Hello,

We supply installers who wire offices and small data rooms, and we need a 1U, 24-port, unshielded Category 6 patch panel for 19 inch racks. Building cables are punched down for good at the rear, and patch cords plug into RJ45 jacks at the front. We expect to make 100,000 a year.

The rack is to IEC 60297: panel width 482.6 mm, M6 holes on 465.1 x 31.75 mm, 450 mm clear between the posts, and 44.45 mm of height. Cabinets are shallow, so keep the whole panel within 40 mm front to back. One person holds it up while driving the screws, so no more than 0.7 kg.

Plugs are to IEC 60603-7, up to 11.68 x 6.6 mm. They take up to 20 N to push home, and a latched one must hold a 50 N pull. At the rear we use solid copper of 0.40 to 0.64 mm, to T568A or T568B. Our installers carry both 110 and LSA punch-down tools, which strike with up to 150 N, usually with the panel already in the rack.

Near-end crosstalk loss must be at least 54 dB at 100 MHz and 46 dB at 250 MHz, at 100 ohms. Power over Ethernet passes through at up to 57 V; allow 1.5 A a contact. The panel lives indoors at -10 to +60 °C, and moulded plastics must be V-0.

When a port is damaged, the installer must be able to renew it with a screwdriver without disturbing more than eight ports. Port names at the front must be changeable by hand.

We have our own moulding, press, machining, die-casting, painting and electronic assembly floors, and regular suppliers of circuit boards, extrusions, plating, wire forms, print and fasteners.

Regards,
Product manager, structured cabling

The designer's answer:

**What the panel has to survive**

1. **Three loads set the structure.** The punch-down tool pushes 150 N toward the front, anywhere along the panel. A cord pulls 50 N toward the front. A plug pushes 20 N toward the rear. None of them may rest on solder alone.

2. **There are 192 wires to land.** At 3.81 mm a wire, one row would be 192 × 3.81 = 732 mm long, and the rack gives 450 mm. Two rows take 366 mm, so the rear has two rows, 29 mm apart.

**Dividing 24 ports**

3. **Four modules of six ports.** One long board for 24 ports breaks the eight-port renewal limit. Single-port units satisfy it, but need 24 separate fastenings, each able to take the tool's blow. Three modules of eight also satisfy it. Their screws would be about 130 mm apart instead of 99 mm, and a board pushed in the middle would bend (130/99)³ = 2.3 times as far. With six ports, two screws hold a module and the panel needs eight.

4. **The wire blocks set the port pitch.** A block of eight ways is 31.1 mm long and sits at 31.3 mm pitch. Two jacks share that length, at 15.65 mm each. Three blocks above and three below serve six jacks. Modules at 110 mm pitch make a body 440 mm long, which passes the posts.

5. **Jack, board and block stand in line.** Depth is 23 mm of jack, 1.6 mm of board and 10.4 mm of block: 35.0 mm. The jacks' faces stand 8 mm ahead of the steel's rear face, so 27 mm lies behind it.

**A frame that does not give under the tool**

6. **A steel channel, 1.5 mm thick.** Taking the panel as a beam on its rack screws, the moment is 150 × 465.1 / 4 = 17.4 N·m. A flat 3 mm aluminium plate with the same windows has 26.1 × 3² / 6 = 39 mm³ of section modulus, so it would see 445 MPa. Flanges reaching 13 mm behind the steel's rear face raise the modulus to about 156 mm³, and the stress falls to about 110 MPa. The blow is off centre and also twists the channel; I estimate 230 MPa, to be tested. The material is S355 steel.

7. **Mass fixes the gauge.** The frame weighs about 290 g of a 610 g panel. A 2 mm sheet would add about 95 g and use up the 0.7 kg.

8. **The ears keep a wide root.** Bend reliefs leave 34.5 mm of width. With the whole blow on one ear, 150 × 11.55 / (34.5 × 1.5² / 6) = 134 MPa.

**One pair of screws clamps the stack**

9. **Bezel, steel, carrier, board, cover.** The bezel lies on the steel's front, and its two bosses reach through to the rear. The carrier lies behind the steel and bears the board; the cover presses the board down. A 2.6 x 12 tapping screw goes through cover and board into each boss. The boss ends 0.5 mm short of the board, so the screw clamps the stack and not the boss. The steel needs no threads.

10. **The carrier takes the blow.** Its ribs stand under both rows of blocks, between the solder tails. One rib's top is about 4.6 mm², so 150 N on one rib alone is 33 MPa, before the rim takes its share.

11. **The jacks sit 2 mm below the middle**, so a module goes together one way up only.

**Cutting into wires of 0.40 to 0.64 mm**

12. **A fork turned 45 degrees to the wire.** A fork square to the wire needs a slot narrower than 0.40 mm, which is hard to punch in 0.6 mm strip. Turned, a 0.75 mm slot shows the wire only (0.75 − 0.60) × cos 45° = 0.11 mm of clear width, so both edges reach the thinnest conductor.

13. **A ledge for the 110 blade.** Each block has a 1 mm ledge, level with the floors of its wire slits, on which the blade cuts the waste end.

**Eight springs at 1.02 mm pitch**

14. **Two rows of tails.** Board holes of 0.9 mm in one row would leave 0.12 mm between them. In two rows 1.8 mm apart, the closest holes are neighbours in the same row, and 2 × 1.02 − 0.9 = 1.14 mm remains. It also gives room for 1.4 mm shanks, which grip the insert.

15. **Pulls and pushes bypass the solder.** The housing's steps meet the carrier's floor after 0.1 mm of pull. The insert's stops meet the plug's body, and the push goes through board, cover, screws and bezel to the steel.

16. **Crosstalk is cancelled on the board.** Plug and springs couple pairs 3-6 and 4-5. These pairs are to run on the inner layers of a four-layer board, beside conductors that reverse the coupling; the program shows only the board's outline and holes. One board serves T568A and T568B; only the order of the wires on the forks changes.

**Making**

- Frame: progressive die, then powder coat. It asks for one thickness, bend reliefs and an inside bend radius of 2.25 mm. Edges that the hand meets are broken by 0.25 mm.
- Bezel, carrier, cover: moulded ABS V0, with walls of about 1.5 mm, 0.5 degrees of draft and a straight pull.
- Jack housing and insert: PBT-GF30 V0 from multi-cavity moulds; it fills thin walls and stands the heat of soldering. The housing needs two slides for its side windows.
- Wire blocks: moulded PC V0, with all pockets and slits open to the top.
- Springs and forks: phosphor bronze from progressive dies, gold plated and tinned respectively.
- Boards: FR4, 1.6 mm, drilled, plated and routed.
- Labels, cards and clear windows: cut on steel-rule dies.
- Bought: the tapping screws.

**Assembly**

1. Press eight springs into each insert and snap on the housing. Press eight forks into each block.
2. Solder six blocks to the board's rear. Then press in six jacks from the front and solder their tails at the rear; fitted first, they would obstruct soldering of the lower row.
3. Put bezels on the frame from the front, and carriers over their bosses from the rear.
4. Lay in the boards, fit the covers, and drive two screws each.
5. Stick on the wiring labels. Bow the cards and windows in behind the bezel's lips.
6. Test all 192 paths.

**Check against the brief**

The change that renewal may call for is not yet in the model that follows. Release waits for the open tests, sums and certificates below, for the board's tracks, for the buyer's answer and, if that is no, for the change itself.

- Rack fit: met. 482.6 mm wide, slots on 465.1 x 31.75 mm, body 440 mm of 450 mm, height 43.65 mm over the coat, of 44.45 mm.
- Depth 40 mm: met, 35.0 mm.
- Mass 0.7 kg: met, 0.61 kg.
- Plug size: met, opening 11.9 x 6.8 mm for 11.68 x 6.6 mm.
- 50 N pull: to be tested. The steps see about 3 MPa; the latch lips are the smaller area.
- 20 N push: to be tested. A middle port should give about 0.3 mm.
- 150 N blow: to be tested. The tip of a bend relief may reach 350 MPa, almost the steel's yield; unless a closer sum lowers that, the relief needs a rounder end. If a fork alone took the blow, its shoulders would press the block at 150 / 1.14 = 132 MPa, too much for PC; the solder joint and the slit's floor must share it. Their shares have to be worked out before release, and the shoulders widened if too much is left to them.
- Wire 0.40 to 0.64 mm: to be tested. The thickest wires may leave a slight set in the fork.
- Both tools: to be tested.
- T568A and T568B: met, with one board.
- Crosstalk: missed as yet, and the main risk. The board's tracks are still to be laid out, and will need testing and trimming on samples.
- 1.5 A: to be tested. A spring of about 5.5 milliohm makes 1.5² × 5.5 = 12 mW.
- 57 V: to be tested. Spring shoulders in a row are 0.36 mm apart.
- -10 to +60 °C: to be tested.
- V-0 mouldings: not shown yet. The grades are V-0, but a rating holds only from a certain thickness. The suppliers' certificates must cover the thinnest places, such as the bezel's lips (0.8 mm) and the housing's comb (0.42 mm, and 0.26 mm at the teeth's tips); if not, the grade or the wall changes.
- Renewal: met on the number of ports, as two screws free six. Missed on tools: a screwdriver changes the module, but its wires must then be punched down again. Question to the buyer: may renewal also use the punch-down tool that installers already carry? If not, the jacks need a plug-in joint to the wire blocks, whose cost, depth and crosstalk have to be worked out.
- Port names by hand: met. A notch lets a fingernail behind the card.
- 100,000 a year: not shown yet. The processes suit 2.4 million jacks and 38.4 million contacts a year, but mould cavities, press time and assembly time have to be worked out; tooling is not costed.

design.py (build123d, millimetres) builds the pieces and their assembly, and ends with product, the parts list, where each made piece names the folder of its shop programs. Its other words: joins: how the copies of a body hold; flexible: thin and springy; order: each copy with the way it comes from, and how far; stands: false if it is held, hung or bolted down; mounted: what a wall, door or bench holds; yearly: how many are made in a year; spec: the ratings, loads, sizes and flows of such a product; tools: tool points with their payload.

FILE: design.py
"""1U 24-port Cat6 patch panel: a steel frame with four modules of six ports, each clamped to it by two screws.

Pieces are built with x along the panel, y up and z toward the rear. In the frame and the
module z = 0 is the frame's rear face; in a jack it is the jack's face, with y = 0 under the plug.
"""
from math import radians, tan

from build123d import *


WALL, RIB, ROOT_R, DRAFT = 1.5, 1.2, 0.5, 0.5  # all mouldings
SNUG, PLAY, WIDE_PLAY = 0.1, 0.2, 0.3  # a side: where it locates; between small mouldings; over a module's length

# Frame; the ears fit an EIA-310 19 inch rack, 1U (43.65 over the coat), with M6 screws
PANEL_L, PANEL_H, SHEET, EAR_R = 482.6, 43.5, 1.5, 4.5
RACK_X, RACK_Y, RACK_SLOT = 465.1, 31.75, (11, 7)
MODULES, MODULE_PITCH = 4, 110
FLANGE_L, FLANGE_D, BEND_R = MODULES * MODULE_PITCH, 13, 2.25  # depth and radius
FLAT_Y = PANEL_H / 2 - SHEET - BEND_R  # where the bends begin
RELIEF_W = 2
EDGE_BREAK = 0.25  # on the cut edges of ears, rack slots and flanges, which the hand meets
RELIEF_X, RELIEF_Y = (FLANGE_L + RELIEF_W) / 2, FLAT_Y + (RELIEF_W - SHEET) / 2  # centre of a relief's round end

# IDC block, for 110 and LSA tools and solid wire of 0.40 to 0.64
BLOCKS, BLOCK_PITCH, ROW_Y = 3, 31.3, 14.5
BLOCK_L, BLOCK_H, BLOCK_OUT, BLOCK_IN = 31.1, 10.4, 2.3, 3.5  # out, in: sides, from the line of the pockets
WAYS, WAY_PITCH, POCKET_D, ANVIL = 8, 3.81, 2.5, 1  # anvil: the ledge on which a 110 blade cuts the waste end off
SCALLOP_D, SCALLOP_IN, SCALLOP_DEPTH = 2.8, 0.9, 6
SLIT_W, SLIT_DEPTH, SLIT_MOUTH = 0.85, 4, (2.6, 1.5)  # mouth: width, depth
BLOCK_FLOOR, FORK_ANGLE, GROOVE, GROOVE_END = 1.2, 45, (3.6, 1.2, 0.45), 1.5  # the groove leaves the arms room to spring
KEY_D, KEY_L, KEY_Y = 1.4, 1.4, -2.3  # a peg: the block goes on the board one way round only

# Contacts
GRIP, BITE, BITE_L = 0.04, 0.08, 0.6  # a shank is wider than its seat, and has a barb on each edge
TAIL_OUT, TAIL_POINT = 1, 0.1  # beyond the board
FORK_T, FORK_W, FORK_H, FORK_SHANK, FORK_TAIL = 0.6, 3.3, 9.4, 1.4, 1.2  # the tail carries 1.5 A through 0.72 mm2
FORK_TAPER_Z, FORK_TIP_W = 3, 2.4
# Seen along the wire the slanted slot is 0.11 wide, so that its two edges cut through to the thinnest conductor
FORK_SLOT, FORK_SLOT_L, FORK_MOUTH = 0.75, 7.1, (1.9, 0.9)

# Jack, to IEC 60603-7 (RJ45)
PORTS, PORT_PITCH, PORT_Y = 6, BLOCK_PITCH / 2, -2  # off centre: a module goes together one way up only
OPEN_W, OPEN_H, LATCH_SLOTS = 11.9, 6.8, ((6.3, 1.5), (4.06, 3))  # slots: width, depth under the plug
CATCH_Z, STOP_Z, PINS, PIN_PITCH = 2.4, 8.7, 8, 1.02  # a latched plug has 0.4 of play
JACK_D, JACK_R, JACK_STEP, JACK_LEAD = 23, 0.9, 0.7, 0.4
FACE_T, SIDE_T = 1, 1.1  # walls of the housing
ROOM_TOP, ROOM_FLOOR, SPRING_ROOM_W = 11.2, -LATCH_SLOTS[1][1], 8.8  # inside of the housing
ROOM_H, ROOM_Y = ROOM_TOP - ROOM_FLOOR, (ROOM_TOP + ROOM_FLOOR) / 2
JACK_W, JACK_H = OPEN_W + 2 * SIDE_T, ROOM_H + 2 * SIDE_T  # at the face
LEDGE_Y, LEDGE_Z, RAMP_Z = 7.6, 2.1, 2.9  # the edge on which the springs' tips rest
COMB_W, COMB_SLOT, COMB_MOUTH = 9.6, 0.6, 0.76
COMB_D, COMB_GRIP = 0.95, 0.7  # teeth so thin fill only this far; grip: how deep a tip lies between them
INSERT_T, CRUSH_R = 2, 0.5
INSERT_Z = JACK_D - INSERT_T
STOP_H, STOP_GAP, ARM_T, ARM_GAP = 2, 6.4, 1.2, 1  # the plug's nose passes between the stops
BARB, BARB_W, BARB_L, BARB_Y, BARB_PLAY = 0.45, 2.6, 1.2, 5, 0.25  # play: room past a barb once the insert is home
GATE_ROOM_W, GATE_ROOM_H, GATE_ROOM_L = 3.5, 0.7, 2.6  # in the housing's roof, over the stub of the insert's gate
PEG_HOLE, PEG_D, PEG_L, PEG_AT = 2.4, 2.6, 3, [(-4.2, 9), (4.2, 9)]  # a peg is measured over its corners

# Jack springs: each presses on a plug's blade with 1.7 N; 1.0 to 2.7 N and under 550 MPa over the plug's tolerances
SLOPE, SPRING_R, TIP_Z, TAPER_Z = 24, 1, 1.3, STOP_Z
TIP_Y = LEDGE_Y + (LEDGE_Z - TIP_Z) * tan(radians(SLOPE))
PRELOAD = 0.8  # the ledge lifts a tip so far from where it would lie free
SPRING_T, SPRING_W, SPRING_SHANK, SHANK_L = 0.5, 0.45, 1.4, 1.7  # the shank ends short of the board
SHOULDER_W, SHOULDER_L = 1.68, 0.5  # holds the insert down on the board
ODD_Y, EVEN_Y = 2.5, 4.3  # undersides of the two staggered rows of tails

# Bezel, carrier and board
NOSE = 8  # the faces of bezel and jacks stand so far before z = 0
CARRIER_L, CARRIER_H, CARRIER_R, RIB_Y = MODULE_PITCH - 2 * PLAY, 36, 2, 11.8
WINDOW, WINDOW_R, LOBE_W = (93.4, 17.4), 1, 5.7  # in the frame: for the jacks, and at each end for a boss
BOSS_D, PILOT_D, PILOT_DEPTH, WELL_D, SEAT_GAP = 5.4, 2.1, 9.5, 3, 3.8
BOARD_L, BOARD_H, BOARD_T, BOARD_R = 106, 37, 1.6, 1
BOARD_Z = JACK_D - NOSE
BOARD_TOP = BOARD_Z + BOARD_T
BOSS_Z = BOARD_Z - 0.5  # short of the board, so that the screws clamp the steel
JACK_HOLE, IDC_HOLE, KEY_HOLE, SCREW_HOLE = 0.9, 1.55, KEY_D + 2 * SNUG, 3

# Cover, screws and labels
COVER_L, COVER_H = CARRIER_L, PANEL_H - 2 * PLAY
COVER_Z, COVER_D, COVER_R = 20, 6.5, 0.7
BLOCK_W, BLOCK_Y = BLOCK_OUT + ANVIL + BLOCK_IN, (BLOCK_OUT + ANVIL - BLOCK_IN) / 2  # its foot; the middle, from the pockets
ROW_WINDOW = ((BLOCKS - 1) * BLOCK_PITCH + BLOCK_L + 2 * WIDE_PLAY, BLOCK_W + 2 * WIDE_PLAY)
SCREW_PITCH, HEAD_D, HEAD_H, SINK_D = 99, 4.9, 2.16, 5.4
SCREW_D, SCREW_L = 2.6, 12
SEAT_Z = COVER_Z - WALL
LABEL, LABEL_T = (70, 19.5, 2), 0.2
CARD, CARD_T, PANE_T = (88, 6.6, 0.5), 0.3, 0.5  # front label
RECESS_D, LIP, LIP_T, NOTCH = 1.8, 1.1, 0.8, (12, 7)  # its seat in the bezel, with a notch for a fingernail
RECESS_L, RECESS_H = CARD[0] + 2 * WIDE_PLAY, CARD[1] + 2 * WIDE_PLAY
CARD_Y = (CARRIER_H - RECESS_H) / 2 - WALL - PLAY


def row(count, pitch):
    """Evenly spaced places about 0."""
    return [(i - (count - 1) / 2) * pitch for i in range(count)]


def level(z):
    return Plane.XY.offset(z)


def level_forward(z):
    """A plane that looks toward the front, with y still up."""
    return Plane(origin=(0, 0, z), x_dir=(-1, 0, 0), z_dir=(0, 0, -1))


def flare(depth):
    """How much draft widens a section over this depth."""
    return 2 * depth * tan(radians(DRAFT))


def both_sides(half):
    """A whole outline from its right half."""
    return half + [(-x, y) for x, y in reversed(half)]


def barb(shank, z, way):
    """A tooth on the edge of a shank that is pressed in along z, this way."""
    return [(shank / 2, z - way * BITE_L / 2), (shank / 2 + BITE, z - way * BITE_L / 2), (shank / 2, z + way * BITE_L / 2)][::way]


# Pin 1 is at the left from the front; odd pins have the lower row of tails.
PIN_AT = {pin: (-x, (ODD_Y if pin % 2 else EVEN_Y) + SPRING_T / 2) for pin, x in enumerate(row(PINS, PIN_PITCH), 1)}
PORT_AT = [(x, PORT_Y - ROOM_Y) for x in row(PORTS, PORT_PITCH)]
WAY_X = [block + way for block in row(BLOCKS, BLOCK_PITCH) for way in row(WAYS, WAY_PITCH)]
KEY_AT = [(x, y) for x in row(BLOCKS, BLOCK_PITCH) for y in row(2, 2 * (ROW_Y + KEY_Y))]
SCREW_AT = [(x, 0) for x in row(2, SCREW_PITCH)]


def make_frame():
    with BuildPart() as frame:
        with BuildSketch(level(-SHEET)):  # ears
            RectangleRounded(PANEL_L, PANEL_H, EAR_R)
            Rectangle(FLANGE_L, PANEL_H, mode=Mode.SUBTRACT)
            with GridLocations(RACK_X, RACK_Y, 2, 2):
                SlotOverall(*RACK_SLOT, mode=Mode.SUBTRACT)
        extrude(amount=SHEET)
        chamfer([edge for edge in edges().filter_by(Plane.XY) if abs(edge.center().X) > RELIEF_X], EDGE_BREAK)
        with BuildSketch(Plane.YZ):  # channel
            with Locations((0, -SHEET)):
                Rectangle(PANEL_H, FLANGE_D + SHEET, align=(Align.CENTER, Align.MIN))
            Rectangle(PANEL_H - 2 * SHEET, FLANGE_D, align=(Align.CENTER, Align.MIN), mode=Mode.SUBTRACT)
            fillet(vertices().group_by(Axis.Y)[1], BEND_R)
            fillet(vertices().group_by(Axis.Y)[0], BEND_R + SHEET)
        extrude(amount=FLANGE_L / 2, both=True)
        chamfer(edges().group_by(Axis.Z)[-1].filter_by(Axis.X), EDGE_BREAK)
        with BuildSketch(mode=Mode.PRIVATE) as window:  # no larger than the jacks, so that the ears keep a wide root
            with Locations((0, PORT_Y)):
                Rectangle(*WINDOW)
            SlotCenterToCenter(SCREW_PITCH, LOBE_W)
            fillet(vertices().filter_by_position(Axis.X, -WINDOW[0] / 2, WINDOW[0] / 2), WINDOW_R)
        with BuildSketch(level(-SHEET)):
            with GridLocations(MODULE_PITCH, 0, MODULES, 1):
                add(window.sketch)
            with GridLocations(2 * RELIEF_X, PANEL_H, 2, 2):
                SlotCenterToCenter(PANEL_H - 2 * RELIEF_Y, RELIEF_W, rotation=90)
        extrude(amount=SHEET, mode=Mode.SUBTRACT)
    return frame.part


def port_openings(depth):
    """One opening for each jack, snug at this depth behind the jack's face."""
    with Locations((0, PORT_Y)), GridLocations(PORT_PITCH, 0, PORTS, 1):
        RectangleRounded(JACK_W + flare(depth) + 2 * SNUG, JACK_H + flare(depth) + 2 * SNUG, JACK_R - PLAY)


def make_bezel():
    """Lies on the frame's front; its two bosses reach through the steel and take the screws."""
    with BuildPart() as bezel:
        with BuildSketch(level_forward(-SHEET)):
            RectangleRounded(CARRIER_L, CARRIER_H, CARRIER_R)
        extrude(amount=NOSE - SHEET, taper=DRAFT)
        fillet(faces().sort_by(Axis.Z)[0].edges(), COVER_R)
        with BuildSketch(level_forward(-SHEET)):
            RectangleRounded(CARRIER_L - 2 * WALL, CARRIER_H - 2 * WALL, CARRIER_R / 2)
        extrude(amount=NOSE - SHEET - WALL, taper=DRAFT, mode=Mode.SUBTRACT)
        fillet(edges().filter_by_position(Axis.Z, WALL - NOSE - PLAY, WALL - NOSE + PLAY), ROOT_R)

        with BuildSketch(level(WALL - NOSE)):  # ribs that bear on the steel beside the bosses
            with Locations(*SCREW_AT):
                Rectangle(RIB, CARRIER_H - WALL)
        extrude(amount=NOSE - SHEET - WALL, taper=DRAFT)
        with BuildSketch(level(WALL - NOSE)):  # bosses, cored from the front
            with Locations(*SCREW_AT):
                Circle(BOSS_D / 2)
        extrude(amount=BOSS_Z + NOSE - WALL, taper=DRAFT)
        with BuildSketch(level(-NOSE)):
            with Locations(*SCREW_AT):
                Circle(WELL_D / 2)
        extrude(amount=BOSS_Z + NOSE - PILOT_DEPTH, taper=DRAFT, mode=Mode.SUBTRACT)
        with BuildSketch(level_forward(BOSS_Z)):
            with Locations(*SCREW_AT):
                Circle((PILOT_D + flare(PILOT_DEPTH) / 2) / 2)
        extrude(amount=PILOT_DEPTH, taper=DRAFT, mode=Mode.SUBTRACT)

        with BuildSketch(level(WALL - NOSE)):  # seat of the front label, with a lip at each end
            with Locations((0, CARD_Y)):
                Rectangle(RECESS_L + 2 * WALL, RECESS_H + 2 * RIB)
        extrude(amount=RECESS_D)
        with BuildSketch(level(-NOSE)):
            with Locations((0, CARD_Y)):
                Rectangle(RECESS_L - 2 * LIP, RECESS_H)
        extrude(amount=RECESS_D, mode=Mode.SUBTRACT)
        with BuildSketch(level(LIP_T - NOSE)):
            with Locations((0, CARD_Y)), GridLocations(RECESS_L - LIP, 0, 2, 1):
                Rectangle(LIP, RECESS_H)
        extrude(amount=RECESS_D + WALL - LIP_T, mode=Mode.SUBTRACT)
        with BuildSketch(level(-NOSE)):  # the notch goes through the seat's floor, so that a nail gets behind the card
            with Locations((0, CARRIER_H / 2)):
                RectangleRounded(*NOTCH, CARRIER_R)
        extrude(amount=RECESS_D + WALL, taper=DRAFT, mode=Mode.SUBTRACT)

        with BuildSketch(level(-NOSE)):
            port_openings(WALL)
        extrude(amount=WALL + ROOT_R, mode=Mode.SUBTRACT)
    return bezel.part


def make_carrier():
    """A tray on the frame's rear: its floor holds each jack, its rim and ribs bear the board."""
    rib_top = RIB - flare(BOARD_Z - WALL)
    with BuildPart() as carrier:
        with BuildSketch():
            RectangleRounded(CARRIER_L, CARRIER_H, CARRIER_R)
        extrude(amount=BOARD_Z, taper=DRAFT)
        with BuildSketch(level_forward(BOARD_Z)):  # pockets, leaving ribs beside the screws and under both rows, between the tails
            Rectangle(CARRIER_L - 2 * WALL + PLAY, CARRIER_H - 2 * WALL + PLAY)
            with Locations(*SCREW_AT):
                Rectangle(rib_top, CARRIER_H, mode=Mode.SUBTRACT)
            with GridLocations(PORT_PITCH, CARRIER_H, PORTS, 2):
                SlotOverall(CARRIER_H - 2 * RIB_Y, rib_top, rotation=90, mode=Mode.SUBTRACT)
            fillet([corner for corner in vertices() if abs(corner.Y) > RIB_Y + RIB], CARRIER_R / 2)
        extrude(amount=BOARD_Z - WALL, taper=DRAFT, mode=Mode.SUBTRACT)
        fillet(edges().filter_by_position(Axis.Z, WALL - PLAY, WALL + PLAY), WALL / 2)
        with BuildSketch():
            port_openings(NOSE + WALL)
        extrude(amount=WALL, mode=Mode.SUBTRACT)
        with BuildSketch(level_forward(BOARD_Z)):  # seats round the bezel's bosses, open toward the end jacks
            with Locations(*SCREW_AT):
                Circle((LOBE_W + flare(BOARD_Z)) / 2)
            with GridLocations(SCREW_PITCH - LOBE_W, 0, 2, 1):
                Rectangle(LOBE_W, SEAT_GAP)
        extrude(amount=BOARD_Z, taper=DRAFT, mode=Mode.SUBTRACT)
        with BuildSketch(level_forward(BOARD_Z)):  # the end walls stop under the cover's skirt
            with GridLocations(CARRIER_L, 0, 2, 1):
                Rectangle(2 * (WALL + CARRIER_R / 2), PANEL_H)
        extrude(amount=BOARD_Z - FLANGE_D, taper=DRAFT, mode=Mode.SUBTRACT)
    return carrier.part


def make_board():
    with BuildPart() as board:
        with BuildSketch():
            RectangleRounded(BOARD_L, BOARD_H, BOARD_R)
            with Locations(*SCREW_AT):
                Circle(SCREW_HOLE / 2, mode=Mode.SUBTRACT)
            with Locations(*PORT_AT), Locations(*PIN_AT.values()):
                Circle(JACK_HOLE / 2, mode=Mode.SUBTRACT)
            with Locations(*PORT_AT), Locations(*PEG_AT):
                Circle(PEG_HOLE / 2, mode=Mode.SUBTRACT)
            with Locations(*[(x, y) for x in WAY_X for y in (-ROW_Y, ROW_Y)]):
                Circle(IDC_HOLE / 2, mode=Mode.SUBTRACT)
            with Locations(*KEY_AT):
                Circle(KEY_HOLE / 2, mode=Mode.SUBTRACT)
        extrude(amount=BOARD_T)
    return board.part


def comb_z(y):
    """Where the comb's teeth end at this height."""
    return TIP_Z + COMB_GRIP + (y - TIP_Y) * tan(radians(SLOPE))


def make_jack_housing():
    with BuildPart() as jack:
        # steps above and below meet the carrier's floor when a plug is pulled
        for step, front in ((0, 0), (JACK_STEP, NOSE + WALL + SNUG)):
            with BuildSketch(level_forward(JACK_D)):
                with Locations((0, ROOM_Y)):
                    RectangleRounded(JACK_W + flare(JACK_D), JACK_H + flare(JACK_D) + 2 * step, JACK_R)
            extrude(amount=JACK_D - front, taper=DRAFT)
        chamfer(faces().sort_by(Axis.Z)[0].edges(), JACK_LEAD)
        with BuildSketch(level_forward(JACK_D)):
            with Locations((0, ROOM_Y)):
                Rectangle(OPEN_W + flare(JACK_D - FACE_T), ROOM_H + flare(JACK_D - FACE_T))
        extrude(amount=JACK_D - FACE_T, taper=DRAFT, mode=Mode.SUBTRACT)

        with BuildSketch(level(FACE_T)):  # rails under and over the plug
            for y, gap in ((-RIB / 2, LATCH_SLOTS[0][0]), (OPEN_H + RIB / 2, SPRING_ROOM_W)):
                with Locations((0, y)):
                    Rectangle(OPEN_W + WALL, RIB)
                    Rectangle(gap, RIB, mode=Mode.SUBTRACT)
        extrude(amount=INSERT_Z - FACE_T, taper=DRAFT)
        with BuildSketch(level(FACE_T)):  # catch for the plug's latch
            Rectangle(OPEN_W + WALL, WALL / 2 - ROOM_FLOOR, align=(Align.CENTER, Align.MAX))
        extrude(amount=CATCH_Z - FACE_T)
        with BuildSketch(Plane.YZ):  # comb; it leans back as the tips do when a plug lifts them
            Polygon((LEDGE_Y, FACE_T), (ROOM_TOP + PLAY, FACE_T), *[(y, comb_z(y)) for y in (ROOM_TOP + PLAY, LEDGE_Y)], align=None)
        extrude(amount=COMB_W / 2, both=True)
        with BuildSketch(Plane.XZ.offset(-LEDGE_Y)):  # a slot for each spring, with a flared mouth
            with Locations((0, comb_z(LEDGE_Y))), GridLocations(PIN_PITCH, 0, PINS, 1):
                Polygon(*both_sides([(COMB_SLOT / 2, -COMB_D), (COMB_SLOT / 2, -COMB_D / 4), (COMB_MOUTH / 2, 0)]), align=None)
        lean = Vector(0, ROOM_TOP - LEDGE_Y, comb_z(ROOM_TOP) - comb_z(LEDGE_Y))
        extrude(amount=lean.length, dir=lean.normalized(), mode=Mode.SUBTRACT)
        with BuildSketch(level(FACE_T)):  # the even tips swing back less, and have deeper slots
            with Locations(*[(PIN_AT[pin][0], LEDGE_Y) for pin in (2, 4, 6, 8)]):
                Rectangle(COMB_SLOT, ROOM_TOP - LEDGE_Y, align=(Align.CENTER, Align.MIN))
        extrude(amount=comb_z(ROOM_TOP) - FACE_T, mode=Mode.SUBTRACT)
        with BuildSketch(Plane.YZ):  # ledge, with a ramp up which the tips ride as the insert goes in
            Polygon((OPEN_H, FACE_T), (LEDGE_Y, FACE_T), (LEDGE_Y, LEDGE_Z), (OPEN_H, RAMP_Z), align=None)
        extrude(amount=COMB_W / 2, both=True)
        with BuildSketch():  # keyed opening
            Rectangle(OPEN_W, OPEN_H, align=(Align.CENTER, Align.MIN))
            for slot in LATCH_SLOTS:
                Rectangle(*slot, align=(Align.CENTER, Align.MAX))
        extrude(amount=CATCH_Z, mode=Mode.SUBTRACT)
        with Locations((0, BARB_Y, STOP_Z + BARB_L + BARB_PLAY)):  # windows for the insert's barbs
            Box(PORT_PITCH, BARB_W + 2 * PLAY, BARB_L + 2 * PLAY, align=(Align.CENTER, Align.CENTER, Align.MAX), mode=Mode.SUBTRACT)
        with BuildSketch(level_forward(JACK_D)):  # room for the stub of the insert's gate
            with Locations((0, ROOM_TOP + flare(JACK_D - FACE_T) / 2)):
                RectangleRounded(GATE_ROOM_W, 2 * GATE_ROOM_H, ROOT_R)
        extrude(amount=GATE_ROOM_L, taper=DRAFT, mode=Mode.SUBTRACT)
    return jack.part


def make_jack_insert():
    """Holds the springs and is pegged to the board. Its stops and snap arms have the housing's taper, and sit between its rails without play."""
    wider = flare(INSERT_Z - FACE_T)  # than the housing's room at the face
    width = OPEN_W + wider - GRIP
    with BuildPart() as insert:
        with BuildSketch(level(INSERT_Z)):
            with Locations((0, ROOM_TOP + wider / 2)):
                Rectangle(width, ROOM_H + wider - PLAY, align=(Align.CENTER, Align.MAX))
            with Locations((0, ROOM_FLOOR - wider / 2 - GRIP + CRUSH_R)), GridLocations(STOP_GAP, 0, 2, 1):
                Circle(CRUSH_R)  # crush ribs, which press the plate against the housing's roof
            with Locations(*PIN_AT.values()):
                Rectangle(SPRING_SHANK - GRIP, SPRING_T, mode=Mode.SUBTRACT)
        extrude(amount=INSERT_T)
        with BuildSketch(level(JACK_D)):  # pegs, whose six corners crush in the board's holes
            with Locations(*PEG_AT):
                RegularPolygon(PEG_D / 2, 6)
        extrude(amount=PEG_L)
        chamfer(edges().group_by(Axis.Z)[-1], JACK_LEAD)
        with BuildSketch(level_forward(INSERT_Z)):  # two stops, which also meet a narrower telephone plug, and two arms
            with Locations((0, OPEN_H / 2)):
                Rectangle(width, OPEN_H + wider - GRIP)
                Rectangle(STOP_GAP, ROOM_H, mode=Mode.SUBTRACT)
            with Locations((0, STOP_H)):
                Rectangle(width - 2 * ARM_T, OPEN_H, align=(Align.CENTER, Align.MIN), mode=Mode.SUBTRACT)
                Rectangle(JACK_W, ARM_GAP, align=(Align.CENTER, Align.MIN), mode=Mode.SUBTRACT)
        extrude(amount=INSERT_Z - STOP_Z, taper=DRAFT)
        side = width / 2
        with BuildSketch(Plane.XZ.offset(-BARB_Y)):
            Polygon((side - ARM_T / 2, STOP_Z), (side - PLAY, STOP_Z), (side + BARB, STOP_Z + BARB_L - PLAY),
                    (side + BARB, STOP_Z + BARB_L), (side - ARM_T / 2, STOP_Z + BARB_L), align=None)
            mirror(about=Plane.YZ)
        extrude(amount=BARB_W / 2, both=True)
    return insert.part


# Right half of a spring from above: (half width, z)
SPRING_END = JACK_D + BOARD_T + TAIL_OUT

SPRING_PLAN = [(SPRING_W / 2, TAPER_Z), (SPRING_SHANK / 2, INSERT_Z - SHOULDER_L),
               (SHOULDER_W / 2, INSERT_Z - SHOULDER_L), (SHOULDER_W / 2, INSERT_Z), (SPRING_SHANK / 2, INSERT_Z),
               *barb(SPRING_SHANK, INSERT_Z + INSERT_T / 2, 1), (SPRING_SHANK / 2, INSERT_Z + SHANK_L), (SPRING_W / 2, INSERT_Z + SHANK_L),
               (SPRING_W / 2, SPRING_END - 2 * TAIL_POINT), (SPRING_W / 2 - TAIL_POINT, SPRING_END)]


def knee_z(tail_y):
    """Where a spring's underside turns from its tail into the slope."""
    return LEDGE_Z + (LEDGE_Y - tail_y) / tan(radians(SLOPE))


def make_jack_spring(tail_y):
    with BuildPart() as spring:
        with BuildSketch(Plane.YZ):
            with BuildLine():
                FilletPolyline((tail_y, SPRING_END), (tail_y, knee_z(tail_y)), (TIP_Y, TIP_Z), radius=SPRING_R + SPRING_T)
                offset(amount=SPRING_T, side=Side.LEFT)
            make_face()
        extrude(amount=SHOULDER_W, both=True)
        with BuildSketch(Plane.XZ):
            Polygon(*both_sides([(SPRING_W / 2, 0), *SPRING_PLAN]), align=None)
        extrude(amount=-ROOM_TOP, mode=Mode.INTERSECT)
    return spring.part


def make_jack_spring_odd():
    return make_jack_spring(ODD_Y)


def make_jack_spring_even():
    return make_jack_spring(EVEN_Y)


def make_idc_block():
    """z = 0 stands on the board; +y is the side of the waste ends, toward the panel's edge."""
    ways, (mouth_w, mouth_depth) = [(x, 0) for x in row(WAYS, WAY_PITCH)], SLIT_MOUTH
    with BuildPart() as block:
        for width, height in ((BLOCK_W - ANVIL, BLOCK_H), (BLOCK_W, BLOCK_H - SLIT_DEPTH)):  # the anvil is level with the slits' floors
            with BuildSketch():
                with Locations((0, -BLOCK_IN)):
                    Rectangle(BLOCK_L, width, align=(Align.CENTER, Align.MIN))
            extrude(amount=height, taper=DRAFT)
        with BuildSketch(level_forward(0)):
            with Locations((0, KEY_Y)):
                Circle(KEY_D / 2)
        extrude(amount=KEY_L, taper=DRAFT)
        with BuildSketch(level_forward(BLOCK_H)):  # pockets for the tool
            with Locations(*ways):
                Circle(POCKET_D / 2)
        extrude(amount=BLOCK_H - BLOCK_FLOOR, taper=DRAFT, mode=Mode.SUBTRACT)
        with BuildSketch(level_forward(BLOCK_H)):  # grooves for the forks
            with Locations(*ways):
                RectangleRounded(*GROOVE, rotation=-FORK_ANGLE)
        extrude(amount=BLOCK_H - BLOCK_FLOOR, taper=DRAFT, mode=Mode.SUBTRACT)
        with BuildSketch(level_forward(BLOCK_H)):  # their ends are squared off toward the slit, so that no feather edge is left
            with Locations(*ways), PolarLocations(GROOVE_END, 2, start_angle=90):
                Rectangle(SLIT_W, SLIT_W, align=(Align.MAX, Align.MIN))
        extrude(amount=BLOCK_H - BLOCK_FLOOR, taper=DRAFT, mode=Mode.SUBTRACT)
        with BuildSketch():  # seats of the shanks
            with Locations(*ways):
                Rectangle(FORK_SHANK - GRIP, FORK_T, rotation=FORK_ANGLE)
        extrude(amount=BLOCK_FLOOR, mode=Mode.SUBTRACT)
        with BuildSketch(level_forward(BLOCK_H)):  # scallops
            with Locations((0, SCALLOP_IN - BLOCK_IN + flare(BLOCK_H) / 2 - SCALLOP_D / 2)), Locations(*ways):
                Circle(SCALLOP_D / 2)
        extrude(amount=SCALLOP_DEPTH, taper=DRAFT, mode=Mode.SUBTRACT)
        with BuildSketch(Plane.XZ):  # slits that pinch the insulation, under mouths that guide the wire in
            with Locations((0, BLOCK_H)), Locations(*ways):
                Polygon(*both_sides([((SLIT_W - flare(SLIT_DEPTH - mouth_depth)) / 2, -SLIT_DEPTH), (SLIT_W / 2, -mouth_depth),
                                     (mouth_w / 2, 0)]), align=None)
        extrude(amount=BLOCK_IN, both=True, mode=Mode.SUBTRACT)
    return block.part


# Right half of an IDC contact, from the tail's point to the tip of an arm: (half width, z)
FORK_END = -BOARD_T - TAIL_OUT
FORK_PLAN = [(FORK_TAIL / 2 - TAIL_POINT, FORK_END), (FORK_TAIL / 2, FORK_END + 2 * TAIL_POINT), (FORK_TAIL / 2, 0),
             (FORK_SHANK / 2, 0), *barb(FORK_SHANK, BLOCK_FLOOR / 2, -1), (FORK_SHANK / 2, BLOCK_FLOOR),
             (FORK_W / 2, BLOCK_FLOOR), (FORK_W / 2, FORK_TAPER_Z), (FORK_TIP_W / 2, FORK_H)]


def make_idc_contact():
    with BuildPart() as contact:
        with BuildSketch(Plane.XZ):
            Polygon(*both_sides(FORK_PLAN), align=None)
            with Locations((0, FORK_H)):
                SlotOverall(2 * FORK_SLOT_L, FORK_SLOT, rotation=90, mode=Mode.SUBTRACT)
                Polygon(*both_sides([(FORK_SLOT / 2, -FORK_MOUTH[1]), (FORK_MOUTH[0] / 2, 0)]), align=None, mode=Mode.SUBTRACT)
        extrude(amount=FORK_T / 2, both=True)
    return contact.part


def make_cover():
    rim_z, rows = COVER_Z - COVER_D, 2 * (ROW_Y + BLOCK_Y)
    with BuildPart() as cover:
        with BuildSketch(level(rim_z)):
            RectangleRounded(COVER_L, COVER_H, COVER_R + PLAY)
        extrude(amount=COVER_D, taper=DRAFT)
        fillet(faces().sort_by(Axis.Z)[-1].edges(), COVER_R)
        with BuildSketch(level(rim_z)):
            RectangleRounded(COVER_L - 2 * WALL, COVER_H - 2 * WALL, COVER_R)
        extrude(amount=COVER_D - WALL, taper=DRAFT, mode=Mode.SUBTRACT)
        fillet(edges().filter_by_position(Axis.Z, SEAT_Z - PLAY, SEAT_Z + PLAY), ROOT_R)
        with BuildSketch(level(BOARD_TOP)):  # half collars and bosses that clamp the board
            with GridLocations(0, rows, 1, 2):
                RectangleRounded(ROW_WINDOW[0] + 2 * RIB, ROW_WINDOW[1] + 2 * RIB, RIB)
            Rectangle(COVER_L, rows, mode=Mode.INTERSECT)
            with Locations(*SCREW_AT):
                Circle(SINK_D / 2 + WALL)
        extrude(amount=SEAT_Z - BOARD_TOP)
        with BuildSketch(level(BOARD_TOP)):
            with GridLocations(0, rows, 1, 2):
                Rectangle(*ROW_WINDOW)
        extrude(amount=COVER_Z - BOARD_TOP, taper=DRAFT, mode=Mode.SUBTRACT)
        with Locations(level(COVER_Z)), Locations(*SCREW_AT):
            CounterBoreHole(SCREW_HOLE / 2, SINK_D / 2, COVER_Z - SEAT_Z)
    return cover.part


def make_film(length, height, radius, thickness):
    with BuildPart() as film:
        with BuildSketch():
            RectangleRounded(length, height, radius)
        extrude(amount=thickness)
    return film.part


def make_wiring_label():
    return make_film(*LABEL, LABEL_T)


def make_label_card():
    return make_film(*CARD, CARD_T)


def make_label_window():
    return make_film(*CARD, PANE_T)


def make_screw():
    """Pan head tapping screw with a cross recess."""
    r, head = SCREW_D / 2, HEAD_D / 2
    with BuildPart() as screw:
        with BuildSketch(Plane.XZ):
            Polygon((0, -SCREW_L), (r / 5, -SCREW_L), (r, 0.8 * SCREW_D - SCREW_L), (r, 0), (head, 0), (head, HEAD_H),
                    (0, HEAD_H), align=None)
            fillet(vertices().group_by(Axis.Y)[-1].sort_by(Axis.X)[-1], HEAD_H / 2)
        revolve(axis=Axis.Z)
        for plane in (Plane.XZ, Plane.YZ):
            with BuildSketch(plane):
                Polygon(*both_sides([(r / 3, HEAD_H / 4), (r, HEAD_H)]), align=None)
            extrude(amount=r / 4, both=True, mode=Mode.SUBTRACT)
    return screw.part


# Places: the panel stands on its lower flange with its rear toward -y
PANEL = Location((0, 0, PANEL_H / 2), (90, 0, 0))
modules = [PANEL * Pos(x, 0) for x in row(MODULES, MODULE_PITCH)]
jacks = [module * Pos(x, y, -NOSE) for module in modules for x, y in PORT_AT]
blocks = [module * Rot(0, 0, turn) * Pos(x, ROW_Y, BOARD_TOP)
          for module in modules for turn in (0, 180) for x in row(BLOCKS, BLOCK_PITCH)]


def copies(name, group, each=1):
    """The names of a piece's copies in one module, jack or block (counted from 0)."""
    return [f"{name}-{group * each + i + 1}" for i in range(each)]


def springs(jack):
    return copies("Jack spring odd", jack, PINS // 2) + copies("Jack spring even", jack, PINS // 2)


FRONT, REAR = [0, 1, 0], [0, -1, 0]
joins, order = [], [{"put": ["Frame-1"]}]
for m in range(MODULES):
    ports, board_name = range(m * PORTS, (m + 1) * PORTS), f"Board-{m + 1}"
    for p in ports:
        insert_name, block_name, forks = f"Jack insert-{p + 1}", f"IDC block-{p + 1}", copies("IDC contact", p, WAYS)
        joins += [[spring, insert_name, "press"] for spring in springs(p)]
        joins += [[fork, block_name, "press"] for fork in forks]
        joins += [[tail, board_name, "solder"] for tail in springs(p) + forks]
        joins += [[insert_name, f"Jack housing-{p + 1}", "snap"], [insert_name, board_name, "press"]]
        order += [
            {"group": f"jack {p + 1}", "steps": [
                {"put": [insert_name]},
                {"put": springs(p), "from": FRONT, "travel": 27},
                {"put": copies("Jack housing", p), "from": FRONT, "travel": 27}]},
            {"group": f"block {p + 1}", "steps": [{"put": [block_name]}, {"put": forks, "from": REAR, "travel": 18}]}]
    joins += [[f"Label window-{m + 1}", f"Bezel-{m + 1}", "snap"],  # bowed, it springs out flat behind two lips
              [f"Wiring label-{m + 1}", f"Cover-{m + 1}", "glue"]]  # self-adhesive
    order += [
        {"group": f"circuit {m + 1}", "steps": [
            {"put": [board_name]},
            # blocks first: the jacks would stand in the way of soldering the lower row
            *[{"put": [f"@block {p + 1}"], "from": REAR, "travel": 10} for p in ports],
            *[{"put": [f"@jack {p + 1}"], "from": FRONT, "travel": 10} for p in ports]]},
        {"put": copies("Bezel", m), "from": FRONT, "travel": 25},
        {"put": copies("Carrier", m), "from": REAR, "travel": 20},
        {"put": [f"@circuit {m + 1}"], "from": REAR, "travel": 27},
        {"put": copies("Cover", m), "from": REAR, "travel": 25},
        {"put": copies("Screw", m, 2), "from": REAR, "travel": 20},
        {"put": copies("Wiring label", m), "from": REAR, "travel": 15},
        # card and window are bowed to pass the lips
        {"put": copies("Label card", m), "from": FRONT, "travel": 10},
        {"put": copies("Label window", m), "from": FRONT, "travel": 10}]

if __name__ == "__main__":
    bezel, carrier, board, cover, screw = make_bezel(), make_carrier(), make_board(), make_cover(), make_screw()
    housing, insert, odd, even = make_jack_housing(), make_jack_insert(), make_jack_spring_odd(), make_jack_spring_even()
    block, contact = make_idc_block(), make_idc_contact()
    label, card, window = make_wiring_label(), make_label_card(), make_label_window()
    assembly = Compound(children=[
        PANEL * make_frame(),  # Frame-1
        *[at * bezel for at in modules],  # Bezel
        *[at * carrier for at in modules],  # Carrier
        *[at * Pos(0, 0, BOARD_Z) * board for at in modules],  # Board
        *[at * housing for at in jacks],  # Jack housing
        *[at * insert for at in jacks],  # Jack insert
        *[at * Pos(PIN_AT[pin][0], 0) * odd for at in jacks for pin in (1, 3, 5, 7)],  # Jack spring odd
        *[at * Pos(PIN_AT[pin][0], 0) * even for at in jacks for pin in (2, 4, 6, 8)],  # Jack spring even
        *[at * block for at in blocks],  # IDC block
        *[at * Pos(x, 0) * Rot(0, 0, FORK_ANGLE) * contact for at in blocks for x in row(WAYS, WAY_PITCH)],  # IDC contact
        *[at * cover for at in modules],  # Cover
        *[at * Pos(x, y, SEAT_Z) * screw for at in modules for x, y in SCREW_AT],  # Screw
        *[at * Pos(0, 0, COVER_Z) * label for at in modules],  # Wiring label
        *[at * Pos(0, CARD_Y, RECESS_D - NOSE - CARD_T) * card for at in modules],  # Label card
        *[at * Pos(0, CARD_Y, RECESS_D - NOSE - CARD_T - PANE_T) * window for at in modules],  # Label window
    ])

product = {
    "name": "1U 24-port Cat6 patch panel",
    "yearly": 100000,
    "pieces": {
        "Frame": {"folder": "frame", "material": "structural steel S355", "finish": "black paint"},
        "Bezel": {"folder": "bezel", "material": "ABS V0", "finish": "black plastic"},
        "Carrier": {"folder": "carrier", "material": "ABS V0", "finish": "black plastic"},
        "Board": {"folder": "board", "material": "FR4", "finish": "green plastic"},  # the finish is solder mask
        "Jack housing": {"folder": "jack_housing", "material": "PBT-GF30 V0", "finish": "black plastic"},
        "Jack insert": {"folder": "jack_insert", "material": "PBT-GF30 V0", "finish": "black plastic"},
        # spring temper; gold on the contact zone only, and tin on the tail
        "Jack spring odd": {"folder": "jack_spring_odd", "material": "phosphor bronze", "finish": "gold", "flexible": True},
        "Jack spring even": {"folder": "jack_spring_even", "material": "phosphor bronze", "finish": "gold", "flexible": True},
        "IDC block": {"folder": "idc_block", "material": "PC V0", "finish": "#ecebe4 plastic"},
        "IDC contact": {"folder": "idc_contact", "material": "phosphor bronze", "finish": "tin"},
        "Cover": {"folder": "cover", "material": "ABS V0", "finish": "#25242a plastic"},
        "Screw": {"bought": f"TAPPING {SCREW_D}x{SCREW_L}", "finish": "blackened steel"},
        "Wiring label": {"folder": "wiring_label", "material": "PET", "finish": "#c8c8d0 plastic"},
        "Label card": {"folder": "label_card", "material": "card", "finish": "white plastic", "flexible": True},
        "Label window": {"folder": "label_window", "material": "PC", "finish": "clear", "flexible": True},
    },
    "joins": joins,
    "order": order,
    "stands": False,
    "mounted": ["Frame-1"],
    "spec": {
        "size": [PANEL_L, NOSE + BOARD_TOP + BLOCK_H, PANEL_H],
        "grams": 610,
        "mates": [["Frame-1", "rack 19 1U"], ["Jack housing-1", "RJ45 jack"]],
        "swap": {"pull": FRONT, "grip": "Frame-1", "tools": True},  # after four M6 screws, which belong to the rack
        "amps": {"Jack spring odd-1": 1.5, "Jack spring even-1": 1.5, "IDC contact-1": 1.5},
        "loads": [{"on": "IDC block-9", "newtons": 150, "way": FRONT},  # the punch-down tool's blow, as a steady load
                  {"on": "Jack housing-10", "newtons": 50, "way": FRONT},  # a pull on a latched plug
                  {"on": "Jack insert-10", "newtons": 20, "way": REAR}],  # a plug pushed home
    },
}
